We need an enclosed isolator switch for the wall next to a machine, so a fitter can cut the machine off, padlock it and work on it safely. Customers are panel builders and maintenance crews. It's a middle-priced product, about 50,000 a year. It switches three phases with a rotary handle, a quarter turn from OFF to ON, and neutral and earth run through unswitched. Ratings are 690 V AC, 20 A, motors up to 5.5 kW at 400 V, 6 kV impulse, to IEC 60947-3.

OFF has to mean off: a lightly welded contact mustn't stay closed while the handle says OFF, and the handle mustn't come to rest with the contacts half open. Up to three padlocks must fit at OFF, shackles 4 to 8 mm, and none at ON. The cover mustn't come off while it's switched on or padlocked. One gloved hand should work it, so no more than 2.5 N m. With the cover off the supply may still be live, so fingers must not reach the phases or the neutral. Nobody touching the outside should depend on an earth connection.

It lives in workshops and outdoors under a roof: IP65, -25 to +40 °C. It goes on our usual wall drilling, two M4 screws 105 mm apart. Cables come in from either end through M20 glands, two places at each end, sealed until the installer needs them. Wires are 1.5 to 6 mm². Keep it within 140 x 110 mm on the wall, 125 mm deep including the handle, and under 600 g. Processes and suppliers are up to you.

The designer's answer:

**What OFF, ON and "cover off" demand**

Three things share one handle: it moves the contacts, takes the padlocks and guards the cover. The contacts must be driven open, not just allowed to open. For a 6 kV impulse I aim for at least 5.5 mm of open gap per pole. Parts that carry handle torque must hold the 2.5 N m limit, and about twice that against a firm weld.

**A box that needs no earth**

A 1 mm steel box of about 125 x 100 x 72 mm has some 57,000 mm² of skin. That is 450 g before anything goes inside, and it still needs an earth bond. I choose flame-retardant polycarbonate, 3 mm thick. Even the two cover screws are polyamide, M8, so no outside metal reaches the live room.

The wall screws sit in channels open to the end faces, outside the sealed room. The cover screws lie on the same axes, 105 mm apart. A driver's 6 mm blade passes through the empty M8 threads to reach the wall screws.

**Two gaps in series, in two layers**

A single break with a 7 mm gap needs 3.5 mm more cam radius and 3.5 mm more travel on each side of the shaft. That widens the box from 100 to 114 mm, over the limit. A bridge that opens two 3.5 mm gaps gives the same 7 mm.

One layer per pole is simple, but each chamber is 13 mm high. A third would take the depth from 113 to 126 mm, again over the limit. So two poles lie on opposite sides of the lower cam and the third works from the upper one.

**Contacts pushed open, sprung closed**

A cam lobe pushes each follower outward at OFF, so the hand breaks a light weld. Towards ON the cam falls 4.5 mm: 3.5 mm closes the bridge and 1 mm is left for wear. The spring alone then sets the force. Its rate is about 0.77 N/mm and it is compressed 5.9 mm when closed, so 4.5 N per bridge, or 2.3 N per contact.

Bridge and terminals are 1.5 mm brass strip. The bridge's waist is 6.2 x 1.5 = 9.3 mm², which carries 20 A at 2.2 A/mm². Silver-nickel facings on copper rivets take the arc.

**A detent that finishes the stroke**

Two opposed rollers press on a four-toothed acetal wheel, so their side loads on the shaft cancel. Each spring has about 5.7 N/mm and is compressed 6 mm in the notch and 11.8 mm at the crest: 34 and 67 N. Climbing costs 2 x 50.5 N x 5.8 mm = 0.59 J. Over the 50 degrees towards ON that averages 0.67 N m, and over the 40 degrees back, 0.84 N m. With friction I estimate peaks of 1.5 and 1.7 N m; the program's load of 2.3 N m leaves a margin.

The crest is 50 degrees from OFF and new contacts part at about 37. On opening, the springs are then already driving the shaft when the arc starts. Wear of the full 1 mm moves that point to about 46 degrees, still short of the crest. This takes steep cams, whose flanks end 45 degrees from the lobe's middle. With flanks to 57 degrees the point would pass the crest after about 0.6 mm of wear. The price is a weaker push on a weld: without friction, 1 N m gives about 125 N where the contacts part, instead of 180 N. A stored-energy mechanism would make the speed independent of the hand, but adds pieces and height. I accept the direct drive.

The shaft is 6 mm square steel. At 2.5 N m its shear is 2,500 / (0.208 x 6³) = 56 MPa, slightly more with one corner milled off; at the weld's 5.1 N m it doubles. That missing corner makes cams, wheel and coupling fit one way only.

**Freeing the cover beyond OFF**

The obvious interlock frees the cover at OFF, but then it also lifts off a padlocked switch. I put the release 25 degrees back from OFF, against the detent. Two lugs on the coupling lie under a ledge of the head plate and pass its keyhole only from about 22 degrees back. A 4 mm shackle in an 8.8 mm opening allows (8.8 - 4) / 29 rad, about 10 degrees, so a padlocked handle can't get there.

Three arched openings, 120 degrees apart, pass through collar and handle. At ON the nearest ones are 30 degrees out of line, about 15 mm at the wall, so solid wall shuts them.

**Keeping water out and fingers away**

The cover's stops land on the base's towers and leave 2 mm for 3 mm foam, a squeeze of one third. The foam also rings both screws. The coupling's 2 mm O-ring has 1.6 mm of room, a 20% squeeze, and a flat gasket seals the collar. Four gland places stay closed by 0.7 mm webs.

Terminal screws are reached through 7.2 mm holes. Each wire enters a 4.1 mm slot in a 4 mm wall. A shroud covers the neutral block.

**How the pieces are made**

At 50,000 a year moulds pay for themselves. The box is polycarbonate; chambers, plates and coupling are glass-filled flame-retardant polyamide, shaped for a straight pull with half a degree of draft. The base needs a slide at each end and two unscrewing cores. Terminals and bridges are stamped, rivets and rollers cold headed, facings pressed and sintered. The shaft and the earth and neutral blocks start as sawn bar. Gaskets and legend are die cut.

Bought in are the terminal screws with captive clamps, the other steel screws, the shaft clip and the O-ring.

**Stacking it from the back**

Contacts are staked into terminals and bridges first. The shaft is clipped into the rear plate, then each chamber is stacked and loaded from above. Detent, coupling and head plate follow, and two tie screws close the stack. They are unequally placed, so no layer goes on reversed. The switch and blocks are screwed into the base. The gaskets are stuck to the cover and the collar is screwed on. The cover closes at OFF, and a one-way screw fixes the handle to the coupling, which from then on stays with the cover.

**Check against the brief**

- Size: met, 125 x 100 x 113 mm.
- Mass: met, about 520 g.
- Wall drilling and M20 glands: met, slots 105 mm apart and four 20.4 mm knockouts.
- Quarter turn, neutral and earth unswitched: met, 90 degrees from OFF to ON, and a brass block for each joins the cores of both cables.
- Wires of 1.5 to 6 mm²: the bays are 12 mm wide, with 4.1 mm lanes and 4 mm beside the screw, because flexible 6 mm² cores may be up to 3.9 mm across. Bays of 11 mm would leave only 3.5 mm beside the screw. These cores and the clamping are to be tested.
- 690 V, 20 A, 5.5 kW, 6 kV: to be tested. The gap is 7 mm at OFF; I estimate over 6.3 mm with a loose 4 mm padlock. Loss is estimated at 2.4 W.
- Welded contacts: driven open by the cam; to be tested. Against a firm weld, handle, coupling and cams must hold three times the working torque, 3 x 1.7 = 5.1 N m; whether they do is to be worked out.
- No half-open rest: to be tested. The handle may stick within 2 to 3 degrees of the crest, so from 47 degrees on. Even contacts worn by the full 1 mm are closed there, as they close at about 46 degrees.
- One gloved hand, torque up to 2.5 N m: estimated 1.7 N m; grip and torque are to be tested with a glove on.
- Padlocks: missed at 8 mm. Shackles of 4 to 7 mm should thread all three openings. A short 8 mm shackle threads two and a long one none. Each extra millimetre of opening would give a thin shackle about 2 degrees more play. The arches, and the room between them and the grip, must grow until three 8 mm shackles thread; the sizes, the gap then left at OFF and the angle left before the cover's release are to be worked out. The model below doesn't have this change yet, and it holds up its release.
- None at ON: met.
- Cover held when on or padlocked: met with the openings as drawn. The lugs stay under the ledge until about 22 degrees back, and a 4 mm shackle allows about 10. The handle's screw can be reached from the top of the grip, so it has a one-way head, which no screwdriver undoes. With a plain head there, and the cover screws out, the cover would lift off the coupling. A broken handle costs a new cover.
- Fingers: to be tested, above all at the 7.2 mm holes with the screws backed out.
- No reliance on earth: met, the box is plastic and no screw that can be touched from outside reaches the live room.
- IP65 and -25 to +40 °C: to be tested.
- Price: not costed.

Two trade-offs remain. The contacts close at the hand's speed, and a hand that holds back can slow their opening. A worn switch is changed whole.

design.py (build123d, millimetres) builds the pieces and their assembly, and ends with product, the parts list, where each made piece names the folder of its shop programs. Its other words: bodies: what moves as one, the first standing still; joins: how the copies of a body hold; joints: a tree, each at 0 in the pose drawn; holds_by: the pair that keeps a setting, or hand, or load; stops: copies that meet at the end of a range; followers: pushed along until they touch; springs: their two ends; order: each copy with the way it comes from, and how far; show: about six seconds of the product at work; stands: false if it is held, hung or bolted down; mounted: what a wall, door or bench holds; yearly: how many are made in a year; spec: the ratings, loads, sizes and flows of such a product; tools: tool points with their payload. Part 1 of 2:

FILE: design.py
"""Enclosed rotary isolator: a three-pole cam switch, 20 A 690 V, in an IP65 box. Drawn at OFF."""
from math import atan, cos, degrees, radians, sin, tan

from build123d import *


DRAFT, BOX_DRAFT, SHUT_OFF, PLAY = 0.5, 1, 3, 0.2
CUT, OPPOSED = Mode.SUBTRACT, [Rot(Z=0), Rot(Z=180)]

# Box
LENGTH, WIDTH, HEIGHT, CORNER, WALL = 125, 100, 72, 3.5, 3
SEAM, OVERHANG = 41, 0.3
SKIRT_H, FLARE_H, FLARE = 3.5, 3.5, 1.5
SKIRT_T, TONGUE_H = 1.5, 2
FOAM_T, FOAM_W, FOAM_SQUEEZE = 3, 3.1, 1
TONGUE_Z = SEAM + TONGUE_H
SHOULDER_Z = TONGUE_Z + FOAM_T - FOAM_SQUEEZE
KEY_Y, KEY_W, KEY_H = -4.5, 15, 3  # a tab in the skirt's notch: the cover fits one way only
KNOCKOUT_D, KNOCKOUT_Y, KNOCKOUT_Z = 20.4, 28, 21  # gland hole M20, EN 62444
KNOCKOUT_WEB = 0.7
DRAIN_D, DRAIN_Y, DRAIN_Z = 5.5, 41.5, 6.2
LINE_Y, LINE_W = 45.4, 0.5  # a fine seam down each side of the end faces
CHANNEL_W, CHANNEL_ROOF, CHANNEL_MOUTH, FOOT_T = 14, 26.5, 35.5, 3.5
CHANNEL_X, CHANNEL_TAPER, TOWER_W, STOP_D = 47, 0.2, 16, 11.5
SCREW_X, HEAD_D, HEAD_H, HEAD_SEAT = 52.5, 10.5, 8, 69.5
CROSS_L, CROSS_W, CROSS_DEPTH = 7, 1.5, 5
SCREW_D, SCREW_PITCH, SCREW_L, SCREW_THREAD = 8, 1.25, 42.5, 17  # ISO metric M8, moulded in screw and base
SHANK_D, SCREW_CORE = 6.2, 4  # the waist runs free in the thread's 6.65 crests
SCREWS = [(SCREW_X, 0), (-SCREW_X, 0)]
KEEPER_Z = HEAD_SEAT - 2 * SCREW_PITCH  # each screw winds through a short thread in the cover, and is then captive by its waist

# Collar and handle; heights from the cover's top
PLATE, PLATE_H, RING_D, RING_BORE, RING_H = 64, 8, 62, 59.1, 25.5
LOCK_W, LOCK_H, LOCK_ANGLES = 8.8, 13.2, (-60, 60, 180)
LEGEND_T = 0.5
DISH_D, DISH_WALL, DISH_Z, DISH_FLOOR, DISH_TOP = 58, 2.2, 9, 11.2, 27.5
GRIP_TOP, GRIP_HOLE, GRIP_ARCH, GRIP_APEX = 41, 7.2, 300, -15
GRIP_FOOT, GRIP_CROWN = (5.6, 8.6, 17), (3.2, 6, 14.5)  # half width at the tail and at the hub, reach of the pointer
WINDOW_W, WINDOW_Y = 14, 15.5
COLLAR_WALL, COLLAR_SEAT, COLLAR_SCREWS = 2, 4.5, [(15, -15), (-13, 17)]  # unequal places: the collar fits one way
HUB_D, SEAL_BORE, NECK_D, CORD = 19, 14.2, 11, 2  # O-ring 11 x 2, squeezed 20%
GASKET_D, THRUST_D, THRUST_Z = 30, 16, DISH_Z - 0.1
NECK_TOP, HANDLE_SEAT, NECK_FLATS, FLATS_OFFSET = 24, 28, 8.2, 0.4  # unequal flats: the handle fits one way
SEAL_TOP, SEAL_ROOM = PLATE_H - COLLAR_WALL, 2.8
BEARING_D = SEAL_BORE + 2 * (WALL + SEAL_TOP - SEAL_ROOM / 2) * tan(radians(DRAFT))  # the drafted bore at its mouth

# Switch stack
BLOCK_X, BLOCK_Y, RIB, DECK_Z, END_T = 61, 68, 2, 13, 2.5
FLOOR, CHAMBER_H, DETENT_FLOOR, DETENT_H = 2, 13, 2.5, 12.5
LOWER_Z = DECK_Z + END_T
UPPER_Z = LOWER_Z + CHAMBER_H
DETENT_Z = UPPER_Z + CHAMBER_H
HEAD_Z = DETENT_Z + DETENT_H
INSIDE, CELL_X, CELL_Y = BLOCK_Y / 2 - RIB, 15, 24
DECK, CORE = (BLOCK_X, BLOCK_Y, 2), (2 * (CELL_X + RIB), BLOCK_Y, 2)
TIES, TIE_D, TIE_L, TIE_HOLE, TIE_SEAT = [(12, 29.5), (-12, -28.5)], 2.9, 50, 3.5, 4.2  # unequal places: the layers fit one way
BOSS_D, SPIGOT_D, SPIGOT_H, HEAD_SPIGOT_H, SOCKET_ROOM = 8, 5.4, 5, 2, 0.3
FIX_D, FIX_L, FIX_PILOT, FIX_HOLE, FIX_GRIP = 3.5, 16, 3, 4, 6  # thread-forming screws for switch, collar and handle
EAR_X, EAR_Y, TIE_BOSS_END, DECK_RIB_Y = 36, 3, -7, 19  # ears off centre: the switch fits the base one way
EARS = [(EAR_X, EAR_Y), (-EAR_X, EAR_Y)]
SHAFT, KEY_FLAT, SHAFT_TOP, SHAFT_TAIL, JOURNAL_D, SHAFT_TIP_D = 6, 2.6, 72, 5.5, 5, 5
CLIP_D, CLIP_T, CLIP_GROOVE = 4, 0.7, 0.75  # groove to DIN 6799
CLIP_DROP = END_T + PLAY + CLIP_GROOVE
THROW, RELEASE = 90, 25  # the cover is freed only RELEASE back from OFF, against the detent, where a padlock doesn't let the handle go
SLEEVE_D, SLEEVE_Z, LUG_ANGLE, KEYHOLE_ANGLE, LUG_R, LUG_T = 16.8, HEAD_Z + 3, 30, 37, 11, 3  # coupling and its two interlock lugs
LEDGE_Z = SLEEVE_Z + LUG_T + 1.4 - HEAD_Z

# Contacts
STRIP, GAP, WEAR = 1.5, 3.5, 1  # the cam falls WEAR past the closed contacts
CAM_R, CAM_T, CAM_LEAD = 11, 3.5, 5  # shaft and lobes stand CAM_LEAD off the followers at OFF, so that the gap lasts to the release
CAM_DWELL, CAM_FOOT, CAM_FLANK_R, CAM_EDGE_R = 19, 45, 20, 3.5  # each flank runs between these angles from its lobe's middle, steep enough that worn contacts too close before the crest
CAM_HUB = 2 * (CAM_R - GAP - WEAR)
ROOM_H, HOLD_PLAY = CHAMBER_H - FLOOR, 0.15
CONTACT_X, CONTACT_Z = 10.5, FLOOR + ROOM_H / 2
RIVET_D, RIVET_H, FACING_T, RIVET_CROWN, RIVET_HOLE, TAIL_D, TAIL_H, RIVET_EDGE = 5, 1.2, 0.5, 15, 2.3, 3.5, 0.6, 3.5
LEG_Y, LEG_H, RELIEF_H = 12.5, ROOM_H - HOLD_PLAY, 2.5 * STRIP
BAY_WALL = 1.5
BAY = BLOCK_X / 2 - CELL_X - RIB - BAY_WALL  # the square well round each clamp, with room for a flexible 6 mm2 core each side of the screw
BAY_BACK, BAY_FRONT = -LEG_Y - STRIP - PLAY, BAY / 2  # from the terminal screw
PAD_L, PAD_END, PAD_X = BAY - 2 * PLAY, BAY_FRONT - PLAY, CELL_X + RIB + BAY / 2
POLE_PITCH = 2 * LEG_Y + STRIP
LOWER_PADS, UPPER_PADS = [side * Pos(Y=POLE_PITCH) for side in OPPOSED], [Pos()]
LOWER_WAYS, UPPER_WAYS = (0, 180), (90, 90)  # the lower wires leave toward the glands, the upper ones sideways, clear of the screw towers
BRIDGE_Y = LEG_Y + STRIP + 2 * RIVET_H + GAP
BRIDGE_W, WAIST, PIP_D, PIP_H, FOLLOWER_T, FOLLOWER_END = 9.4, 6.2, 2.8, 0.7, 4, INSIDE - 1
TERMINAL_D, TERMINAL_L, TAPPED_COLLAR, SCREW_NECK = 4, 8, 1.4, (3.2, 1.4)  # ISO metric M4
M4_PAN = 8, 3.1, (3.1, 0.5)  # head and point to ISO 7045
CLAMP, CLAMP_T, CLAMP_LIP, CLAMP_HOLE, ACCESS_D = 11.4, 1, 0.7, 3.5, 7.2
ENTRY_W, ENTRY_WALL, ENTRY_FLARE = 4.1, 4, 1.2  # a slot each side of the screw passes 6 mm2 but no finger (IEC 60529, IP2X)
CUP_D, CUP_H, CUP_WALL = 8.4, 5, 1.3
CONTACT_SPRING = {"wire": 0.5, "outer": 4.2, "active_coils": 14, "free_length": 20, "fitted_length": INSIDE - BRIDGE_Y - STRIP}

# Detent
CREST = 50  # from OFF; the contacts part at 37 when new and at 46 when worn, once the springs have taken over from the hand
NOTCH_R, PEAK_R, OFF_FLANK_R, ON_FLANK_R, TOOTH_R = 9.5, 16, 14, 10, 1.2  # the path of the rollers' centres, and the teeth's tips
BAR_AT, BAR_T, STOP_ANGLE = 90 + CREST, 2.7, 36  # stop bar and interlock lugs lie over two of the teeth
WHEEL_H, WHEEL_HUB, DETENT_LIFT = DETENT_H - DETENT_FLOOR - PLAY, 11.4, 5.8
ROLLER_D, ROLLER_L, PIVOT_D, PIVOT_L = 6, 5.4, 2.2, 8.6
SLIDER_W, SLIDER_H, SLIDER_L, SLIDER_SHOULDER, NOSE_BACK = 14.6, WHEEL_H - 0.1, 16, 1.5, 4.5
DETENT_AXIS_Z = (DETENT_Z + DETENT_FLOOR + HEAD_Z) / 2
DETENT_SPRING = {"wire": 1.2, "outer": 9.5, "active_coils": 6.5, "free_length": 24, "fitted_length": INSIDE - NOTCH_R - NOSE_BACK}

# Earth and neutral blocks
LINK_L, LINK_W, LINK_H, LINK_Z, LINK_FIX_L, LINKS = 30, 8, 11, 14, 22, [(0, -40.2), (0, 40.2)]
LINK_BORE, LINK_BORE_Z, LINK_BORE_DEPTH, LINK_SCREW_X, LINK_SCREW_L = 5, 4.2, 10, 10, 10
SHROUD_L, SHROUD_W, SHROUD_H, SHROUD_T, SADDLE_Y = 39, 11.2, 21.5, 1.3, 41.5


def drafted(z0, z1, size, at=((0, 0),), taper=DRAFT, mode=Mode.ADD):
    """Extrudes a circle (d), a rounded rectangle (l, w, r) or a sketch from z0 to z1, narrowing on its way."""
    with BuildPart() as prism:
        with BuildSketch(Plane.XY.offset(z0)):
            if isinstance(size, Sketch):
                add(size)
            elif isinstance(size, tuple):
                RectangleRounded(*size)
            else:
                Circle(size / 2)
        extrude(amount=z1 - z0)
        if taper:
            draft(prism.faces().filter_by(Plane.XY, reverse=True), Plane((0, 0, z0), z_dir=(0, 0, z1 - z0)), taper)
    with Locations(*at):
        add(prism.part, mode=mode)


def bore(z0, z1, size, at=((0, 0),)):
    """Cuts a hole or window with no draft."""
    drafted(z0, z1, size, at, 0, CUT)


def mirrored(x, y):
    """A place and its images in both axes."""
    return sorted({(i * x, j * y) for i in (1, -1) for j in (1, -1)})


def rim(inset):
    """The box's outline, set in from the cover's skirt."""
    return LENGTH - 2 * inset, WIDTH - 2 * inset, max(CORNER - inset, 2)


def towers(z0, z1, width, inset, taper=DRAFT):
    """A U round each cover screw, which runs out to the end wall."""
    with BuildSketch() as plan:
        with Locations((SCREW_X + 10, 0)):
            SlotCenterToCenter(20, width)
        Rectangle(LENGTH - 2 * inset, WIDTH, mode=Mode.INTERSECT)
    drafted(z0, z1, plan.sketch, OPPOSED, taper)


def polar(radius, angle):
    return radius * cos(radians(angle)), radius * sin(radians(angle))


def shaft_section(play=0):
    """A square less one corner: cams, wheel and coupling go on one way only."""
    with BuildSketch() as square:
        Rectangle(SHAFT + play, SHAFT + play, rotation=45)
        with Locations((0, -KEY_FLAT - play / 2)):
            Rectangle(SHAFT, SHAFT, align=(Align.CENTER, Align.MAX), mode=CUT)
    return square.sketch


def wings(hub, radius, start, end):
    """A hub with two opposed sectors between two angles from the stop bar at OFF."""
    with BuildSketch() as plan:
        Circle(hub / 2)
        for turn in (BAR_AT, BAR_AT + 180):
            Polygon((0, 0), *[polar(2 * radius, turn + a) for a in (start, (start + end) / 2, end)], align=None)
        Circle(radius, mode=Mode.INTERSECT)
    return plan.sketch


def arch(angle, sill, length=12):
    """The arched room for one shackle, from inside the dish outward."""
    way = Vector(cos(radians(angle)), sin(radians(angle)))
    with BuildPart() as room:
        with BuildSketch(Plane(way * 25 + (0, 0, sill), x_dir=(-way.Y, way.X, 0), z_dir=way)):
            rise = PLATE_H + LOCK_H - LOCK_W / 2 - sill
            foot = LOCK_W / 2 + rise * tan(radians(SHUT_OFF))
            Polygon((-foot, 0), (foot, 0), (LOCK_W / 2, rise), (-LOCK_W / 2, rise), align=None)
            with Locations((0, rise)):
                Circle(LOCK_W / 2)
        extrude(amount=length)
    return room.part


def lock_opening(angle, foot, inner, outer):
    """An arch through a round wall, open downward so that a blade of the mould's core forms it."""
    top = PLATE_H + LOCK_H + 1
    spread = 2 * (top - foot) * tan(radians(SHUT_OFF))
    with BuildPart() as blade:
        drafted(foot, top, outer + spread, taper=SHUT_OFF)
        drafted(top, foot, inner - 0.2, taper=SHUT_OFF, mode=CUT)
        add(arch(angle, foot), mode=Mode.INTERSECT)
    return blade.part


def collar_openings():
    return [lock_opening(angle, 0, RING_BORE, RING_D - 0.2) for angle in LOCK_ANGLES[:2]]


def handle_openings():
    return [lock_opening(angle, DISH_Z, DISH_D - 2 * DISH_WALL - 0.2, DISH_D - 0.3) for angle in LOCK_ANGLES]


def end_x(z):
    """The base's drafted end face at a height."""
    return LENGTH / 2 - OVERHANG - (SEAM - z) * tan(radians(BOX_DRAFT))


def channel_section():
    """The recess for a wall screw, whose roof slopes up at the mouth."""
    face = end_x(CHANNEL_MOUTH)
    return [(CHANNEL_X, FOOT_T + CHANNEL_TAPER), (face + 1, FOOT_T), (face + 1, CHANNEL_MOUTH + 3), (face - 3, CHANNEL_ROOF), (CHANNEL_X, CHANNEL_ROOF - CHANNEL_TAPER)]


def make_base():
    with BuildPart() as knockout:  # groove with an upright outer and a sloping inner wall, and a centre mark
        r, depth = KNOCKOUT_D / 2, WALL - KNOCKOUT_WEB
        with BuildSketch(Plane.XY):
            Polygon((1, r), (-depth, r), (-depth, r - 0.25), (1, r - 1.5), align=None)
            Polygon((1, 0), (1, 1.6), (-0.8, 0), align=None)
        revolve(axis=Axis.X)
    with BuildPart() as end:  # all that is sunk into one cable end
        with BuildSketch(Plane.XZ):
            Polygon(*channel_section(), align=None)
        extrude(amount=CHANNEL_W, both=True)
        with BuildSketch(Plane.YZ.offset(LENGTH / 2 + 1).reverse()):
            Rectangle(CHANNEL_W, 2 * HEIGHT)
        extrude(amount=20, taper=BOX_DRAFT, mode=Mode.INTERSECT)
        with Locations(*[(end_x(KNOCKOUT_Z), y, KNOCKOUT_Z) for y in (KNOCKOUT_Y, -KNOCKOUT_Y)]):
            add(knockout.part)
        with Locations(*[(end_x(DRAIN_Z), y, DRAIN_Z) for y in (DRAIN_Y, -DRAIN_Y)]):
            Cylinder(DRAIN_D / 2, WALL, rotation=(0, 90, 0))  # blind, to be pierced for a drain
        with Locations(*[Location((end_x(SEAM / 2), y, SEAM / 2), (0, BOX_DRAFT, 45)) for y in (LINE_Y, -LINE_Y)]):
            Box(LINE_W, LINE_W, SEAM - WALL)
    with BuildPart() as base:
        drafted(SEAM, 0, rim(OVERHANG), taper=BOX_DRAFT)
        fillet(base.edges().group_by(Axis.Z)[0], 1.2)
        drafted(FOOT_T, 0, (4, CHANNEL_W, 0.5), mirrored(end_x(FOOT_T) - 1.8, 0), BOX_DRAFT)  # toes of the feet
        drafted(SEAM, TONGUE_Z, rim(SKIRT_T + PLAY), taper=BOX_DRAFT)
        drafted(SEAM, SEAM + KEY_H, (1.5, KEY_W, 0.4), [(end_x(SEAM) - 0.85, KEY_Y)], 3)
        drafted(TONGUE_Z, WALL, rim(OVERHANG + WALL), taper=BOX_DRAFT, mode=CUT)
        fillet(base.edges(Select.LAST).group_by(Axis.Z)[0], 1)
        # walls round the channels, screw towers, and seats for switch and blocks
        back, front = CHANNEL_X - WALL, end_x(0) - 0.5
        drafted(WALL, CHANNEL_ROOF + 2.5, (front - back, CHANNEL_W + 5, 2), mirrored((front + back) / 2, 0))
        towers(CHANNEL_ROOF, TONGUE_Z, TOWER_W, 2)
        drafted(TONGUE_Z, CHANNEL_ROOF - 1, 2.6, mirrored(SCREW_X + 5.2, 4.8), mode=CUT)
        for seat, places in ((DECK_Z, EARS), (LINK_Z, LINKS)):
            drafted(WALL, seat, BOSS_D, places)
            drafted(seat, 2.2, FIX_PILOT, places, mode=CUT)
        drafted(WALL, DECK_Z, (BLOCK_X - 4, 1.8, 0.5), mirrored(0, DECK_RIB_Y))
        for y, horn in ((-SADDLE_Y, 3), (SADDLE_Y, 0)):
            drafted(WALL, LINK_Z + horn, (1.8, LINK_W + 6, 0.3), [(LINK_SCREW_X, y), (-LINK_SCREW_X, y)])
        drafted(LINK_Z + 3, LINK_Z, (LINK_L, LINK_W + 2 * PLAY, 0.5), LINKS[:1], mode=CUT)
        with Locations(*OPPOSED):
            add(end.part, mode=CUT)
        # the 6 mm blade of a PH2 driver reaches each wall screw through the M8 thread; slots for M4 to ISO 273
        bore(TONGUE_Z, CHANNEL_ROOF - 1, SCREW_D, SCREWS)
        drafted(0, FOOT_T + 1, (8, 4.6, 2.2), SCREWS, mode=CUT)
    return base.part


def key_notch():
    with BuildPart() as notch:
        drafted(SEAM, SEAM + KEY_H + 0.4, (6, KEY_W + 1.4, 1.5), [(LENGTH / 2 - SKIRT_T / 2, KEY_Y)], 8)
        fillet(notch.edges().group_by(Axis.Z)[-1], 0.8)
    return notch.part


def make_cover():
    flare_z = SEAM + SKIRT_H
    with BuildPart() as cover:
        drafted(SEAM, flare_z, rim(0), taper=BOX_DRAFT)
        extrude(cover.faces().sort_by(Axis.Z)[-1], FLARE_H, taper=degrees(atan(FLARE / FLARE_H)))
        extrude(cover.faces().sort_by(Axis.Z)[-1], HEIGHT - flare_z - FLARE_H, taper=BOX_DRAFT)
        fillet(cover.edges().group_by(Axis.Z)[-1], 1.2)
        drafted(SEAM, SHOULDER_Z, rim(SKIRT_T - 0.1), taper=BOX_DRAFT, mode=CUT)
        drafted(SHOULDER_Z, HEIGHT - WALL, rim(FLARE + WALL), taper=BOX_DRAFT, mode=CUT)
        fillet(cover.edges(Select.LAST).group_by(Axis.Z)[-1], 1)
        add(key_notch(), mode=CUT)
        # screw towers outside the sealed room, blind bosses for the collar, drive opening
        towers(HEIGHT - WALL, SHOULDER_Z, TOWER_W, 3)
        drafted(SHOULDER_Z, TONGUE_Z, STOP_D, SCREWS)  # stops pass the screws' force through the gasket to the base
        drafted(TONGUE_Z, KEEPER_Z, SCREW_D + 0.7, SCREWS, mode=CUT)
        drafted(SHOULDER_Z, KEEPER_Z, 2.6, mirrored(SCREW_X + 5, 5.2), mode=CUT)
        tip = HEIGHT + COLLAR_SEAT - FIX_L
        drafted(HEIGHT - WALL, tip - 3, BOSS_D - 0.5, COLLAR_SCREWS)
        drafted(HEIGHT, tip - 1, FIX_PILOT, COLLAR_SCREWS, mode=CUT)
        bore(HEIGHT, HEIGHT - WALL, HUB_D + 0.3)
        drafted(HEIGHT, HEAD_SEAT, HEAD_D + 1.2, SCREWS, BOX_DRAFT, CUT)
        bore(HEAD_SEAT, KEEPER_Z, SCREW_D, SCREWS)
    return cover.part


def make_cover_gasket():  # it also rings both screw stops
    with BuildPart() as gasket:
        drafted(0, FOAM_T, rim(SKIRT_T), taper=0)
        bore(0, FOAM_T, rim(SKIRT_T + FOAM_W))
        towers(0, FOAM_T, STOP_D + 0.4 + 2 * FOAM_W, 2, taper=0)
        bore(0, FOAM_T, STOP_D + 0.4, SCREWS)
    return gasket.part


def cross(length, width):
    with BuildSketch() as arms:
        Rectangle(length, width)
        Rectangle(width, length)
    return arms.sketch


def make_cover_screw():  # grey polyamide, as the box is all-insulated
    run_out = SCREW_THREAD - SCREW_L
    with BuildPart() as screw:
        with BuildSketch(Plane.XZ) as half:
            Polygon((0, -SCREW_L), (SCREW_D / 2, -SCREW_L), (SCREW_D / 2, run_out), (SHANK_D / 2, run_out + 1), (SHANK_D / 2, 0),
                    (HEAD_D / 2, 0), (HEAD_D / 2, HEAD_H), (0, HEAD_H), align=None)
            fillet(half.vertices().sort_by_distance((HEAD_D, HEAD_H))[0], 0.5)
        revolve(axis=Axis.Z)
        drafted(HEAD_H, HEAD_H - CROSS_DEPTH, cross(CROSS_L, CROSS_W), taper=2, mode=CUT)
        drafted(HEAD_H, HEAD_H - CROSS_DEPTH, CROSS_L / 2, taper=12, mode=CUT)
        drafted(-SCREW_L, -0.5, SCREW_CORE, mode=CUT)
    return screw.part


def make_collar():
    with BuildPart() as collar:
        drafted(0, PLATE_H, (PLATE, PLATE, 3), taper=2)
        fillet(collar.edges().group_by(Axis.Z)[-1], 1.2)
        drafted(PLATE_H - 1.5, RING_H, RING_D)
        drafted(RING_H, PLATE_H, RING_BORE, mode=CUT)
        fillet(collar.edges().group_by(Axis.Z)[-1], 0.4)
        add([*collar_openings(), arch(LOCK_ANGLES[2], PLATE_H)], mode=CUT)
        # hollow underside with gasket land, screw bosses and the coupling's bearing
        drafted(0, SEAL_TOP, (PLATE - 2 * COLLAR_WALL, PLATE - 2 * COLLAR_WALL, 1), taper=2, mode=CUT)
        drafted(SEAL_TOP, FOAM_T - FOAM_SQUEEZE, GASKET_D - 3)
        drafted(0, SEAL_TOP, GASKET_D - 7, mode=CUT)
        drafted(SEAL_TOP, -WALL, HUB_D)
        drafted(SEAL_TOP, 0, 10.5, COLLAR_SCREWS)
        drafted(PLATE_H, COLLAR_SEAT, GRIP_HOLE, COLLAR_SCREWS, mode=CUT)
        drafted(0, COLLAR_SEAT, FIX_HOLE, COLLAR_SCREWS, mode=CUT)
        drafted(-WALL, SEAL_TOP, BEARING_D, mode=CUT)
        drafted(-WALL, 1.5 - WALL, SEAL_BORE + 0.8, taper=20, mode=CUT)  # lead-in for the O-ring
        drafted(PLATE_H, THRUST_Z, THRUST_D)  # keeps a pressed handle off the legend
        bore(SEAL_TOP, DISH_Z, NECK_D + 0.4)
    return collar.part


def ring(outer, inner, height):
    with BuildPart() as tube:
        drafted(0, height, outer, taper=0)
        bore(0, height, inner)
    return tube.part


def make_collar_gasket():
    return ring(GASKET_D, HUB_D, FOAM_T)


def make_legend_disc():
    with BuildPart() as disc:
        add(ring(DISH_D, 2 * NECK_D, LEGEND_T))
        bore(0, LEGEND_T, GRIP_HOLE, COLLAR_SCREWS)  # way to the collar's screws
    return disc.part


def grip_outline(z, sizes, wall=0):
    """The grip bar in plan: a blunt tail, widest at the hub, and a pointer."""
    tail, hub, tip = (s - wall for s in sizes)
    end = 2 * wall - DISH_D / 2 - 1
    with BuildSketch(Plane.XY.offset(z)) as plan:
        with BuildLine():
            TangentArc((hub, 3), (tail, end), tangent=(0, -1))
            TangentArc((hub, 3), (0, tip), tangent=(0, 1))
            mirror(about=Plane.YZ)
            Line((-tail, end), (tail, end))
        make_face()
        fillet(plan.vertices().sort_by(Axis.Y)[-1], 1.5)
    return plan.sketch


def neck_flats(play=0):
    with BuildSketch() as plan:
        Circle((NECK_D - PLAY + play) / 2)
        with Locations((0, FLATS_OFFSET)):
            Rectangle(2 * NECK_D, NECK_FLATS + play, mode=Mode.INTERSECT)
    return plan.sketch


def make_handle():
    inside = DISH_D - 2 * DISH_WALL
    with BuildPart() as grip:
        loft([grip_outline(DISH_Z, GRIP_FOOT), grip_outline(GRIP_TOP + 1, GRIP_CROWN)])
        drafted(DISH_Z, GRIP_TOP + 2, DISH_D - 0.1, taper=BOX_DRAFT, mode=Mode.INTERSECT)
        with Locations((0, GRIP_APEX, GRIP_TOP - GRIP_ARCH)):  # the top falls gently to the pointer
            Cylinder(GRIP_ARCH, DISH_D, rotation=(0, 90, 0), mode=Mode.INTERSECT)
        fillet(grip.faces().sort_by(Axis.Z)[-1].edges(), 0.8)
    with BuildPart() as hollow:  # the grip is cored on both sides of its hub
        loft([grip_outline(DISH_Z, GRIP_FOOT, 2.8), grip_outline(GRIP_TOP - 3.5, GRIP_CROWN, 2.4)])
        drafted(GRIP_TOP, DISH_Z, (30, 12.4, 1), mode=CUT)
    with BuildSketch() as window:
        with Locations((0, WINDOW_Y)):
            Rectangle(WINDOW_W, DISH_D, align=(Align.CENTER, Align.MIN))
        Circle(inside / 2 - 0.5, mode=Mode.INTERSECT)
    with BuildPart() as handle:
        drafted(DISH_Z, DISH_TOP, DISH_D, taper=BOX_DRAFT)
        drafted(DISH_TOP, DISH_FLOOR, inside, taper=BOX_DRAFT, mode=CUT)
        fillet(handle.edges().group_by(Axis.Z)[-1], 0.8)
        drafted(DISH_FLOOR, DISH_Z, window.sketch, taper=2, mode=CUT)
        add(grip.part)
        add(hollow.part, mode=CUT)
        add(handle_openings(), mode=CUT)
        drafted(GRIP_TOP, HANDLE_SEAT, GRIP_HOLE, mode=CUT)
        drafted(DISH_Z, NECK_TOP, neck_flats(0.15), mode=CUT)
        drafted(HANDLE_SEAT, NECK_TOP, FIX_HOLE, mode=CUT)
    return handle.part


def make_coupling():  # heights from the cover's top; a web parts the handle screw from the shaft
    foot, pilot_end = SLEEVE_Z - HEIGHT, HANDLE_SEAT - FIX_L - 1
    with BuildPart() as coupling:
        drafted(foot, -WALL - PLAY, SLEEVE_D)
        drafted(foot, foot + LUG_T, wings(NECK_D, LUG_R, -LUG_ANGLE / 2, LUG_ANGLE / 2))
        drafted(-WALL - PLAY, SEAL_TOP - SEAL_ROOM, BEARING_D - PLAY)
        drafted(SEAL_TOP - SEAL_ROOM, DISH_Z, NECK_D)
        drafted(DISH_Z, NECK_TOP, neck_flats())
        drafted(foot, SHAFT_TOP + 1.5 - HEIGHT, shaft_section(0.45), [Rot(Z=-CAM_LEAD)], mode=CUT)
        drafted(foot, foot + 2, 9.6, taper=40, mode=CUT)  # finds the shaft as the cover goes on
        drafted(foot, pilot_end - 2, 5.2, mode=CUT)
        drafted(NECK_TOP, pilot_end, FIX_PILOT, mode=CUT)
    return coupling.part


def make_shaft():  # z = 0 at the shoulder on the rear plate
    r, top, tip = JOURNAL_D / 2, SHAFT_TOP - LOWER_Z, SHAFT_TIP_D / 2
    with BuildPart() as shaft:
        with BuildSketch(Plane.XZ):
            Polygon((0, -SHAFT_TAIL), (r - 0.4, -SHAFT_TAIL), (r, 0.4 - SHAFT_TAIL), (r, 0), (tip + 2, 0), (tip + 2, top - 2), (tip, top), (0, top), align=None)
            with Locations((CLIP_D / 2, -CLIP_DROP)):
                Rectangle(2, CLIP_GROOVE, align=Align.MIN, mode=CUT)
        revolve(axis=Axis.Z)
        drafted(-SHAFT_TAIL, top, shaft_section(), taper=0, mode=Mode.INTERSECT)
    return shaft.part


def tie_posts(top, spigot, socket=SPIGOT_H):
    """Two posts that sleeve the tie screws: a socket below, a spigot above."""
    drafted(1, top, BOSS_D, TIES)
    if spigot:
        drafted(top, top + spigot, SPIGOT_D, TIES)
    drafted(0, socket + SOCKET_ROOM, SPIGOT_D + PLAY, TIES, mode=CUT)
    drafted(top + spigot, 0, TIE_HOLE, TIES, mode=CUT)


def clamp_places(pads, ways=(0, 0)):
    """The two terminal screws of each pole, with +x the way their wires leave."""
    return [pad * Location((x, 0, 0), way) for pad in pads for x, way in zip((PAD_X, -PAD_X), ways)]


def hold_downs(pads, sides):
    """Ribs under a floor, for the poles below: one holds each pad down and walls its clamp in, one keeps each spring seated."""
    drafted(0, STRIP + HOLD_PLAY - ROOM_H, (CLAMP, RIB, 0.3), [at * Pos(Y=-(BAY + RIB) / 2) for at in clamp_places(pads)])
    drafted(0, (CONTACT_SPRING["outer"] - ROOM_H) / 2 + 2 * PLAY, (RIB, 6, 0.3), [side * Pos(Y=INSIDE - 3.5) for side in sides])


def make_rear_plate():
    with BuildSketch() as plan:
        RectangleRounded(*DECK)
        with Locations((0, EAR_Y)):
            SlotCenterToCenter(2 * EAR_X, BOSS_D + 2)
    with BuildPart() as plate:
        drafted(0, END_T, plan.sketch)
        drafted(END_T, FIX_GRIP, BOSS_D, EARS)
        drafted(0, TIE_BOSS_END, BOSS_D - 1, TIES)
        drafted(END_T, END_T + SPIGOT_H, SPIGOT_D, TIES)
        drafted(END_T + SPIGOT_H, END_T + 1, TIE_HOLE, TIES, mode=CUT)
        drafted(END_T + 1, TIE_BOSS_END, TIE_D - 0.4, TIES, mode=CUT)
        drafted(FIX_GRIP, 0, FIX_HOLE + PLAY, EARS, mode=CUT)
        bore(0, END_T, JOURNAL_D + PLAY)
        bore(0, END_T, CUP_D + 3 * PLAY, clamp_places(LOWER_PADS))
    return plate.part


def wire_entry():
    """Two slots toward +x from a terminal screw; the post between them is pointed, to lead a core into its lane."""
    post, face = BAY / 2 - ENTRY_W, BAY / 2 + ENTRY_WALL
    with BuildSketch() as plan:
        Polygon((0, 0), (BAY / 2, 0), (BAY / 2, post), (face - 1.5, post), (face, post - ENTRY_FLARE), (face + 1, post - ENTRY_FLARE), (face + 1, BAY / 2), (0, BAY / 2), align=None)
        mirror(about=Plane.XZ)
    return plan.sketch


def chamber_plan(pads, ways):
    """The core, a pair of bays for each pole, and a thick wall at each wire entry."""
    with BuildSketch() as plan:
        RectangleRounded(*CORE)
        with Locations(*[pad * Pos(Y=(BAY_BACK + BAY_FRONT) / 2) for pad in pads]):
            RectangleRounded(BLOCK_X, BAY_FRONT - BAY_BACK + 2 * BAY_WALL, 2)
        with Locations(*[at * Pos(X=BAY / 2) for at in clamp_places(pads, ways)]):
            RectangleRounded(2 * ENTRY_WALL, BAY + 2 * BAY_WALL, 1)
    return plan.sketch


def chamber(pads, ways):
    """A cam well, two arc cells, and a bay for each terminal."""
    cell, guide, screws = LEG_Y - PLAY, FOLLOWER_T + 3 * PLAY, clamp_places(pads, ways)

    def pocket(length, x, y0, y1, places=OPPOSED):
        drafted(CHAMBER_H, FLOOR, (length, y1 - y0, 0.3), [at * Pos(u, (y0 + y1) / 2) for at in places for u in {x, -x}], mode=CUT)

    with BuildPart() as tray:
        drafted(0, FLOOR, DECK)
        drafted(0, CHAMBER_H, chamber_plan(pads, ways))
        drafted(0, -CUP_H, CUP_D, screws)  # closed cups under the screws' tips
        drafted(CHAMBER_H, FLOOR, 2 * CAM_R + 1.1, mode=CUT)
        drafted(CHAMBER_H, FLOOR, (2 * CELL_X, 2 * LEG_Y - 5, 0.3), mode=CUT)
        pocket(2 * CELL_X, 0, cell, CELL_Y)  # arc cells
        pocket(guide, 0, 0, INSIDE + 0.05)  # follower guides and spring seats
        for length, way in ((CELL_X - guide / 2 - RIB, -1), (2.8, 1)):  # cored each side of the spring, short of the tie post
            at = Pos(way * (guide / 2 + RIB + length / 2), (INSIDE + CELL_Y + RIB) / 2)
            drafted(CHAMBER_H, FLOOR, (length, INSIDE - CELL_Y - RIB, 0.3), [side * at for side in OPPOSED], mode=CUT)
        pocket(TAIL_D + 1, CONTACT_X, cell - TAIL_H - 0.1, cell + 1)  # way in for the rivets' tails
        pocket(RIB + 2, CELL_X + RIB / 2, BAY_BACK, -cell, pads)  # terminal slots
        pocket(BAY, PAD_X, BAY_BACK, BAY_FRONT, pads)
        drafted(CHAMBER_H, FLOOR + STRIP, wire_entry(), screws, mode=CUT)
        drafted(FLOOR, CUP_WALL - CUP_H, CUP_D - 2 * CUP_WALL, screws, mode=CUT)
        tie_posts(CHAMBER_H, SPIGOT_H)
        bore(0, FLOOR, 9.2)
    return tray.part


def make_lower_chamber():
    return chamber(LOWER_PADS, LOWER_WAYS)


def make_upper_chamber():
    with BuildPart() as upper:
        add(chamber(UPPER_PADS, UPPER_WAYS))
        hold_downs(LOWER_PADS, OPPOSED)
        bore(0, FLOOR, ACCESS_D, clamp_places(LOWER_PADS))
    return upper.part


def make_detent_housing():
    guide, well = SLIDER_W + 2 * PLAY, 2 * PEAK_R - ROLLER_D
    side = CELL_X - guide / 2 - RIB
    with BuildPart() as housing:
        drafted(0, DETENT_FLOOR, chamber_plan(UPPER_PADS, UPPER_WAYS))
        drafted(0, DETENT_H, CORE)
        drafted(DETENT_H, DETENT_FLOOR, (side, 2 * INSIDE - BOSS_D, 1), [end * Pos(CELL_X - side / 2, -BOSS_D / 2) for end in OPPOSED], mode=CUT)
        tie_posts(DETENT_H, HEAD_SPIGOT_H)
        hold_downs(UPPER_PADS, OPPOSED[1:])
        drafted(DETENT_H, DETENT_FLOOR, well, mode=CUT)
        drafted(DETENT_H, DETENT_FLOOR, (guide, 2 * INSIDE + 0.1, 0.3), mode=CUT)  # slider guides and spring seats
        bore(0, DETENT_FLOOR, WHEEL_HUB + 0.3)
        bore(0, DETENT_FLOOR, ACCESS_D, clamp_places(UPPER_PADS))
    return housing.part


def make_head_plate():  # two posts in the turret stop the wheel's bar; its ledge lets the coupling's lugs out at the release only
    mouth, room = SLEEVE_D + 0.9, LUG_R + 0.5
    with BuildPart() as plate:
        drafted(0, END_T, CORE)
        drafted(END_T, LEDGE_Z + END_T, 2 * (room + RIB))
        drafted(0, LEDGE_Z, wings(mouth + 0.4, room + 0.1, -THROW - STOP_ANGLE / 2, RELEASE + STOP_ANGLE / 2), mode=CUT)
        tie_posts(TIE_SEAT, 0, HEAD_SPIGOT_H)
        bore(LEDGE_Z, LEDGE_Z + END_T, wings(mouth, room, RELEASE - KEYHOLE_ANGLE / 2, RELEASE + KEYHOLE_ANGLE / 2))
    return plate.part


def make_cam():  # two lobes hold the contacts open; the hub lets them close
    with BuildSketch() as outline:
        with BuildLine():
            CenterArc((0, 0), CAM_HUB / 2, CAM_FOOT - 90, 180 - 2 * CAM_FOOT)
            RadiusArc(polar(CAM_R, 90 - CAM_DWELL), polar(CAM_HUB / 2, 90 - CAM_FOOT), CAM_FLANK_R)
            RadiusArc(polar(CAM_HUB / 2, CAM_FOOT - 90), polar(CAM_R, CAM_DWELL - 90), CAM_FLANK_R)
            mirror(about=Plane.YZ)
            for lobe in (90, 270):
                CenterArc((0, 0), CAM_R, lobe - CAM_DWELL, 2 * CAM_DWELL)
        make_face()
        fillet(outline.vertices().sort_by_distance((0, 0))[-4:], CAM_EDGE_R)
    with BuildPart() as cam:
        drafted(-CAM_T / 2, CAM_T / 2, outline.sketch)
        for side in (1, -1):
            drafted(0, side * (ROOM_H / 2 - PLAY), CAM_HUB - 0.5)
        bore(-ROOM_H, ROOM_H, shaft_section(0.15))
    return cam.part


def star():
    """Four pointed teeth: the rollers' path, less their radius."""
    with BuildSketch() as plan:
        with BuildLine():
            for notch in range(0, 360, THROW):
                RadiusArc(polar(PEAK_R, notch + CREST), polar(NOTCH_R, notch), OFF_FLANK_R)
                RadiusArc(polar(NOTCH_R, notch + THROW), polar(PEAK_R, notch + CREST), ON_FLANK_R)
        make_face()
        offset(amount=-ROLLER_D / 2)
        fillet(plan.vertices().sort_by_distance((0, 0))[-4:], TOOTH_R)
    return plan.sketch


def make_detent_wheel():
    with BuildPart() as wheel:
        drafted(WHEEL_H, 0, star())
        drafted(0, PLAY - DETENT_FLOOR, WHEEL_HUB)  # upper bearing of the shaft
        drafted(WHEEL_H, WHEEL_H + BAR_T, wings(WHEEL_HUB + 1, LUG_R, -STOP_ANGLE / 2, STOP_ANGLE / 2))  # stop bar
        drafted(0, WHEEL_H - 2, 3, PolarLocations(7.6, 4, CREST - 2), mode=CUT)
        drafted(-DETENT_FLOOR, WHEEL_H + BAR_T, shaft_section(0.35), [Rot(Z=-CAM_LEAD)], mode=CUT)
    return wheel.part


def make_detent_slider():  # a fork for the roller's pivots; z leads from their axis to the spring
    with BuildPart() as slider:
        with BuildSketch(Plane.XZ):
            Polygon((-2.2, -1.2), (2.2, -1.2), (3.6, SLIDER_SHOULDER), (-3.6, SLIDER_SHOULDER), align=None)
            with Locations((0, -1)):
                SlotCenterToCenter(2, PIVOT_D + 0.1, rotation=90, mode=CUT)
        extrude(amount=PIVOT_L / 2, both=True)
        drafted(SLIDER_SHOULDER, SLIDER_L, (SLIDER_W, SLIDER_H, 0.5))
        drafted(-2, ROLLER_D / 2 + 0.3, (ROLLER_D + 0.8, ROLLER_L + 0.3, 0.2), mode=CUT)
        drafted(SLIDER_L, NOSE_BACK, (DETENT_SPRING["outer"] + 3 * PLAY, SLIDER_W, 0.3), mode=CUT)
    return slider.part


def make_detent_roller():
    with BuildPart() as roller:
        Cylinder(ROLLER_D / 2, ROLLER_L)
        Cylinder(PIVOT_D / 2, PIVOT_L)
    return roller.part


def make_follower():  # a fork for the bridge, its upper prong short so that the spring drops in; origin on the shaft's axis
    with BuildPart() as follower:
        with BuildSketch(Plane.XY):
            with Locations((0, CAM_R + FOLLOWER_T / 2)):
                Circle(FOLLOWER_T / 2)
                Rectangle(FOLLOWER_T, FOLLOWER_END - CAM_R - FOLLOWER_T / 2, align=(Align.CENTER, Align.MIN))
        extrude(amount=ROOM_H / 2 - PLAY, both=True)
        with Locations((0, BRIDGE_Y)):
            Box(FOLLOWER_T, INSIDE, WAIST + PLAY, align=(Align.CENTER, Align.MIN, Align.CENTER), mode=CUT)
        with Locations((0, BRIDGE_Y + STRIP + PIP_H)):
            Box(FOLLOWER_T, INSIDE, ROOM_H, align=(Align.CENTER, Align.MIN, Align.MIN), mode=CUT)
    return follower.part


def make_bridge():  # its notches straddle the follower's prongs
    with BuildPart() as bridge:
        with BuildSketch():
            RectangleRounded(BRIDGE_W, 2 * (CONTACT_X + RIVET_EDGE), 2)
            with Locations(*mirrored(WAIST / 2 + 2, 0)):
                RectangleRounded(4, FOLLOWER_T + 0.5, 0.4, mode=CUT)
            with Locations(*mirrored(0, CONTACT_X)):
                Circle(RIVET_HOLE / 2, mode=CUT)
        extrude(amount=STRIP)
        drafted(STRIP, STRIP + PIP_H, PIP_D, taper=0)  # half-sheared pip that centres the spring
        bore(0, PIP_H, PIP_D)
    return bridge.part


def make_right_terminal():  # a pad with a tapped collar, and a leg bent up to carry the contact
    back, near, tip = -LEG_Y - STRIP, PAD_X - PAD_L / 2, CONTACT_X - RIVET_EDGE
    with BuildPart() as terminal:
        with BuildSketch(Plane.YZ.offset(near)) as angle:
            Polygon((back, 0), (PAD_END, 0), (PAD_END, STRIP), (-LEG_Y, STRIP), (-LEG_Y, LEG_H), (back, LEG_H), align=None)
            fillet(angle.vertices().sort_by_distance((back, 0))[0], 2 * STRIP)
            fillet(angle.vertices().sort_by_distance((-LEG_Y, STRIP))[0], STRIP)
        extrude(amount=PAD_L)
        with BuildSketch(Plane.XZ.offset(LEG_Y)):
            Polygon((tip, 0), (near - STRIP, 0), (near - STRIP, RELIEF_H), (near, RELIEF_H), (near, LEG_H), (tip, LEG_H), align=None)
            with Locations((CONTACT_X, ROOM_H / 2)):
                Circle(RIVET_HOLE / 2, mode=CUT)
        extrude(amount=STRIP)
        drafted(0, -TAPPED_COLLAR, TERMINAL_D + STRIP, [(PAD_X, 0)], 0)
        bore(STRIP, -TAPPED_COLLAR, TERMINAL_D, [(PAD_X, 0)])
    return terminal.part


def make_left_terminal():
    return make_right_terminal().mirror(Plane.YZ)


def make_clamp_plate():  # captive on its screw's neck, so it rises with it; the turned-down lips keep the strands in
    edge, top = CLAMP / 2, CLAMP_LIP + CLAMP_T
    with BuildPart() as plate:
        with BuildSketch(Plane.YZ):
            Polygon((0, CLAMP_LIP), (edge - 1.1, CLAMP_LIP), (edge - 0.5, 0), (edge, 0), (edge, CLAMP_LIP), (edge - 0.8, top), (0, top), align=None)
            mirror(about=Plane.YZ)
        extrude(amount=edge, both=True)
        bore(0, top, CLAMP_HOLE)
    return plate.part


def make_terminal_screw():  # its thread is rolled after the clamp plate is on
    neck_d, neck_l = SCREW_NECK
    with BuildPart() as screw:
        add(pan_screw(TERMINAL_D, TERMINAL_L, *M4_PAN))
        add(ring(CLAMP, neck_d, -neck_l), mode=CUT)
    return screw.part


def make_contact_rivet():
    with BuildPart() as rivet:
        drafted(0, RIVET_H - FACING_T, RIVET_D, taper=0)
        drafted(0, -STRIP, RIVET_HOLE, taper=0)
        drafted(-STRIP, -STRIP - TAIL_H, TAIL_D, taper=0)
    return rivet.part


def make_contact_facing():  # the crowned silver-nickel face of a copper rivet
    with BuildPart() as facing:
        drafted(0, FACING_T, RIVET_D, taper=0)
        with Locations((0, 0, FACING_T - RIVET_CROWN)):
            Sphere(RIVET_CROWN, mode=Mode.INTERSECT)
    return facing.part


def make_link_block():  # joins the earth cores, or the neutral cores, of both cables
    with BuildPart() as block:
        Box(LINK_L, LINK_W, LINK_H, align=(Align.CENTER, Align.CENTER, Align.MIN))
        with Locations(*[(x, 0, LINK_BORE_Z) for x in (LINK_L / 2, -LINK_L / 2)]):
            Cylinder(LINK_BORE / 2, 2 * LINK_BORE_DEPTH, rotation=(0, 90, 0), mode=CUT)
        bore(LINK_H, LINK_BORE_Z, TERMINAL_D, mirrored(LINK_SCREW_X, 0))
        bore(LINK_H, 0, FIX_HOLE)
    return block.part


def shroud_mouths():
    """The wires' way through both ends of the shroud, open downward."""
    with BuildPart() as way:
        drafted(PLAY, LINK_BORE_Z + LINK_BORE / 2, (SHROUD_L + 6, LINK_BORE + 0.4, 1), taper=SHUT_OFF)
    return way.part


def make_neutral_shroud():  # keeps fingers off the unswitched neutral; the block's screw holds it
    room_l, room_w = SHROUD_L - 2 * SHROUD_T, SHROUD_W - 2 * SHROUD_T
    well = ACCESS_D / 2 + SHROUD_T + PLAY
    with BuildPart() as shroud:
        drafted(PLAY, SHROUD_H, (SHROUD_L, SHROUD_W, 1.8))
        drafted(PLAY, LINK_H, (room_l, room_w, 0.5), mode=CUT)
        drafted(PLAY, SHROUD_H - SHROUD_T, (room_l / 2 - well, room_w, 0.5), mirrored((room_l / 2 + well) / 2, 0), mode=CUT)
        drafted(SHROUD_H, LINK_H + SHROUD_T, ACCESS_D + PLAY, mode=CUT)
        bore(LINK_H, SHROUD_H, FIX_HOLE)
        bore(SHROUD_H - SHROUD_T, SHROUD_H, ACCESS_D, mirrored(LINK_SCREW_X, 0))
        add(shroud_mouths(), mode=CUT)
    return shroud.part


def coil(spring):
    return ring(spring["outer"], spring["outer"] - 2 * spring["wire"], spring["fitted_length"])


def make_contact_spring():
    return coil(CONTACT_SPRING)


def make_detent_spring():
    return coil(DETENT_SPRING)


def pan_screw(d, length, head_d, head_h, point=None, recess=None):
    tip_d, tip_l = point or (0.2 * d, 0.8 * d)
    with BuildPart() as screw:
        with BuildSketch(Plane.XZ) as half:
            Polygon((0, -length), (tip_d / 2, -length), (d / 2, tip_l - length), (d / 2, 0), (head_d / 2, 0), (head_d / 2, head_h), (0, head_h), align=None)
            fillet(half.vertices().sort_by_distance((head_d, head_h))[0], head_h / 2)
        revolve(axis=Axis.Z)
        bore(head_h, head_h / 3, recess or cross(d, d / 4))
    return screw.part


def make_one_way_screw():  # its slot has walls for a blade that tightens, and only ramps for one that loosens
    r, h = 3.3, 2.9
    with BuildPart() as ramp:
        with BuildSketch(Plane.XZ):
            Polygon((-2 * r, h / 3), (0, h / 3), (r, h), (r, 2 * h), (-2 * r, 2 * h), align=None)
        extrude(amount=2 * r)
    with BuildPart() as screw:
        add(pan_screw(FIX_D, FIX_L, 2 * r, h, recess=(8, 1, 0.2)))
        with Locations(*OPPOSED):
            add(ramp.part, mode=CUT)
    return screw.part


def make_shaft_clip():
    with BuildPart() as clip:
        add(ring(9, CLIP_D, CLIP_T))
        bore(0, CLIP_T, (3.4, 6, 0.1), [(0, 3)])
    return clip.part

POLES = [Location((0, 0, z + CONTACT_Z), turn) for z, turn in ((LOWER_Z, 0), (LOWER_Z, 180), (UPPER_Z, 180))]  # +y leads away from the cam
DECKS = [(Pos(Z=LOWER_Z + FLOOR), LOWER_PADS, LOWER_WAYS), (Pos(Z=UPPER_Z + FLOOR), UPPER_PADS, UPPER_WAYS)]
ROLLERS = [side * Pos(0, NOTCH_R, DETENT_AXIS_Z) for side in OPPOSED]
OUTWARD, INWARD = Rot(X=-90), Rot(X=90)

if __name__ == "__main__":
    top = Pos(Z=HEIGHT)
    cam, follower, bridge, rivet, slider = make_cam(), make_follower(), make_bridge(), make_contact_rivet(), make_detent_slider()
    right, left, link, cover_screw = make_right_terminal(), make_left_terminal(), make_link_block(), make_cover_screw()
    fixing, link_screw = pan_screw(FIX_D, FIX_L, 6.6, 2.9), pan_screw(TERMINAL_D, LINK_SCREW_L, *M4_PAN)
    terminal_screw, clamp_plate, facing = make_terminal_screw(), make_clamp_plate(), make_contact_facing()
    pads = [floor * pad for floor, places, _ in DECKS for pad in places]
    clamps = [floor * at * Pos(Z=STRIP) for floor, places, ways in DECKS for at in clamp_places(places, ways)]
    pairs = [pole * Pos(X=hand * x) for pole, hand in zip(POLES, (1, 1, -1)) for x in (CONTACT_X, -CONTACT_X)]
    contacts = [at * Pos(Y=y) * way for y, way in ((LEG_Y + STRIP, OUTWARD), (BRIDGE_Y, INWARD)) for at in pairs]
    assembly = Compound(children=[
        Location() * make_base(),  # Base-1
        Pos(*LINKS[0], LINK_Z) * link,  # Earth block-1
        Pos(*LINKS[1], LINK_Z) * link,  # Neutral block-1
        Pos(*LINKS[1], LINK_Z) * make_neutral_shroud(),  # Neutral shroud-1
        Pos(Z=DECK_Z) * make_rear_plate(),  # Rear plate-1
        Location((0, 0, LOWER_Z), -CAM_LEAD) * make_shaft(),  # Shaft-1
        Pos(Z=LOWER_Z - CLIP_DROP) * make_shaft_clip(),  # Shaft clip-1
        Pos(Z=LOWER_Z) * make_lower_chamber(),  # Lower chamber-1
        Pos(Z=UPPER_Z) * make_upper_chamber(),  # Upper chamber-1
        *[Location((0, 0, z + CONTACT_Z), -CAM_LEAD) * cam for z in (LOWER_Z, UPPER_Z)],  # Cam
        *[pad * right for pad in pads],  # Right terminal
        *[pad * left for pad in pads],  # Left terminal
        *[at * clamp_plate for at in clamps],  # Clamp plate
        *[at * Pos(Z=CLAMP_LIP + CLAMP_T) * terminal_screw for at in clamps],  # Terminal screw
        *[Pos(x, y, LINK_Z + LINK_BORE_Z + LINK_SCREW_L) * link_screw for _, y in LINKS for x in (LINK_SCREW_X, -LINK_SCREW_X)],  # Link screw
        *[at * rivet for at in contacts],  # Contact rivet
        *[at * Pos(Z=RIVET_H - FACING_T) * facing for at in contacts],  # Contact facing
        *[pole * follower for pole in POLES],  # Follower
        *[pole * Pos(Y=BRIDGE_Y) * OUTWARD * Rot(Z=90) * bridge for pole in POLES],  # Bridge
        *[pole * Pos(Y=BRIDGE_Y + STRIP) * OUTWARD * make_contact_spring() for pole in POLES],  # Contact spring
        Pos(Z=DETENT_Z) * make_detent_housing(),  # Detent housing-1
        Pos(Z=DETENT_Z + DETENT_FLOOR) * make_detent_wheel(),  # Detent wheel-1
        *[at * make_detent_roller() for at in ROLLERS],  # Detent roller
        *[at * OUTWARD * slider for at in ROLLERS],  # Detent slider
        *[at * Pos(Y=NOSE_BACK) * OUTWARD * make_detent_spring() for at in ROLLERS],  # Detent spring
        Pos(Z=HEAD_Z) * make_head_plate(),  # Head plate-1
        *[Pos(x, y, HEAD_Z + TIE_SEAT) * pan_screw(TIE_D, TIE_L, 5.5, 2.4) for x, y in TIES],  # Tie screw
        Location() * make_cover(),  # Cover-1
        Pos(Z=SHOULDER_Z - FOAM_T) * make_cover_gasket(),  # Cover gasket-1
        *[Pos(x, y, HEAD_SEAT) * cover_screw for x, y in SCREWS],  # Cover screw
        top * make_collar_gasket(),  # Collar gasket-1
        top * make_collar(),  # Collar-1
        top * Pos(Z=PLATE_H) * make_legend_disc(),  # Legend disc-1
        top * make_coupling(),  # Coupling-1
        top * Pos(Z=SEAL_TOP - SEAL_ROOM / 2) * Torus((NECK_D + CORD) / 2, CORD / 2),  # O-ring-1
        top * make_handle(),  # Handle-1
        *[Pos(*at, LINK_Z + LINK_H + lift) * pan_screw(FIX_D, LINK_FIX_L, 6.6, 2.9) for at, lift in zip(LINKS, (0, SHROUD_T))],  # Block screw
        *[Pos(x, y, DECK_Z + FIX_GRIP) * fixing for x, y in EARS],  # Fixing screw
        *[top * Pos(x, y, COLLAR_SEAT) * fixing for x, y in COLLAR_SCREWS],  # Fixing screw
        top * Pos(Z=HANDLE_SEAT) * make_one_way_screw(),  # One-way screw-1
    ])


def copies(name, *numbers):
    return [f"{name}-{n}" for n in numbers]


def put(names, way=(0, 0, 1), travel=70):
    return {"put": [names] if isinstance(names, str) else names, "from": list(way), "travel": travel}


def made(name, material, finish, **more):
    return {name: {"folder": name.lower().replace(" ", "_"), "material": material, "finish": finish, **more}}


def terminals(n):
    """The two terminals of a pole, each with the number of its rivet, clamp plate and screw."""
    return [(f"Right terminal-{n}", 2 * n - 1), (f"Left terminal-{n}", 2 * n)]


def faced_rivet(k, way):
    """A rivet gets its facing, and is then staked."""
    return [{"group": f"rivet {k}", "steps": [{"put": [f"Contact rivet-{k}"]}, put(f"Contact facing-{k}", way, 6)]}, put(f"@rivet {k}", way, 6)]


def pole_steps(n):
    """Terminals and bridge are riveted aside, then dropped into the open chamber; the spring is squeezed in behind the bridge."""
    out, back, steps = (0, SIDES[n], 0), (0, -SIDES[n], 0), []
    for terminal, k in terminals(n):
        aside = [{"put": [terminal]}, *faced_rivet(k, out), put([f"Terminal screw-{k}", f"Clamp plate-{k}"])]
        steps += [{"group": f"terminal {k}", "steps": aside}, put(f"@terminal {k}")]
    aside = [{"put": [f"Bridge-{n}"]}, *faced_rivet(2 * n + 5, back), *faced_rivet(2 * n + 6, back), put(f"Follower-{n}", back, 15)]
    return steps + [{"group": f"bridge {n}", "steps": aside}, put(f"@bridge {n}"), put(f"Contact spring-{n}")]


def detent_steps(n):
    """Grease holds the roller in its fork while both drop into the guide."""
    aside = [{"put": [f"Detent slider-{n}"]}, put(f"Detent roller-{n}", (0, -SIDES[n], 0), 10)]
    return [{"group": f"slider {n}", "steps": aside}, put(f"@slider {n}"), put(f"Detent spring-{n}")]


def thread(male, z0, z1, at=((0, 0),), d=SCREW_D, pitch=SCREW_PITCH):
    return [{"male": male, "d": d, "pitch": pitch, "from": [x, y, z0], "to": [x, y, z1]} for x, y in at]


SIDES = {1: 1, 2: -1, 3: -1}  # the side of the shaft on which each pole, and each detent, lies
HOUSING = "PA6-GF30 V0", "#303234 plastic"
CLAMP_SCREW = {"bought": f"terminal screw M{TERMINAL_D}x{TERMINAL_L} with captive square clamp washer", "material": "steel", "finish": "zinc steel"}

product = {
    "name": "Enclosed rotary isolator switch",
    "yearly": 50000,
    "pieces": {
        **made("Base", "PC V0", "#20262d plastic", threads=thread(False, TONGUE_Z, CHANNEL_ROOF, SCREWS)),
        **made("Cover", "PC V0", "#989a95 plastic", threads=thread(False, HEAD_SEAT, KEEPER_Z, SCREWS)),
        **made("Cover gasket", "foam", "black foam"),  # closed-cell EPDM
        **made("Cover screw", "PA6-GF30", "#8b8d87 plastic", threads=thread(True, SCREW_THREAD - SCREW_L, -SCREW_L)),
        **made("Collar", "PA6", "#e2b100 plastic"),
        **made("Collar gasket", "foam", "black foam"),  # closed-cell EPDM
        **made("Legend disc", "PVC", "white plastic"),
        **made("Handle", "PA6", "#b01820 plastic"),
        **made("Coupling", *HOUSING),
        **made("Shaft", "free-cutting steel 11SMnPb30", "zinc steel"),
        **made("Rear plate", *HOUSING),
        **made("Lower chamber", *HOUSING),
        **made("Upper chamber", *HOUSING),
        **made("Detent housing", *HOUSING),
        **made("Head plate", *HOUSING),
        **made("Cam", "PA6 V0", "white plastic"),
        **made("Detent wheel", "acetal (POM)", "white plastic"),
        **made("Detent slider", "PA6", "#d8d2bc plastic"),
        **made("Detent roller", "cold-heading steel C10C", "zinc steel"),
        **made("Follower", "PBT-GF30 V0", "#77797a plastic"),
        **made("Bridge", "brass C260", "silver"),  # bridge and terminals are of half-hard strip
        **made("Right terminal", "brass C260", "tin"),
        **made("Left terminal", "brass C260", "tin"),
        **made("Contact rivet", "copper ETP", "copper", set=True),
        **made("Contact facing", "silver contact AgNi", "silver"),
        **made("Contact spring", "stainless steel 304", "stainless steel"),
        **made("Detent spring", "spring steel", "blackened steel"),
        **made("Earth block", "brass C360", "brass", folder="link_block"),
        **made("Neutral block", "brass C360", "brass", folder="link_block"),
        **made("Neutral shroud", "PA6 V0", "#2f6fc0 plastic"),
        "Terminal screw": {**CLAMP_SCREW, "threads": thread(True, -SCREW_NECK[1], -TERMINAL_L, d=TERMINAL_D, pitch=0.7)},
        "Clamp plate": CLAMP_SCREW,
        "Link screw": {"bought": f"ISO7045 M{TERMINAL_D}x{LINK_SCREW_L}"},
        "Fixing screw": {"bought": f"TAPPING {FIX_D}x{FIX_L}"},
        "One-way screw": {"bought": f"TAPPING {FIX_D}x{FIX_L}"},  # with a one-way head, so that the handle can't be taken off
        "Block screw": {"bought": f"TAPPING {FIX_D}x{LINK_FIX_L}"},
        "Tie screw": {"bought": f"TAPPING {TIE_D}x{TIE_L}"},
        "Shaft clip": {"bought": f"DIN6799 {CLIP_D}"},
        "O-ring": {"bought": f"ORING {NECK_D}x{CORD}", "material": "rubber NBR"},
    },
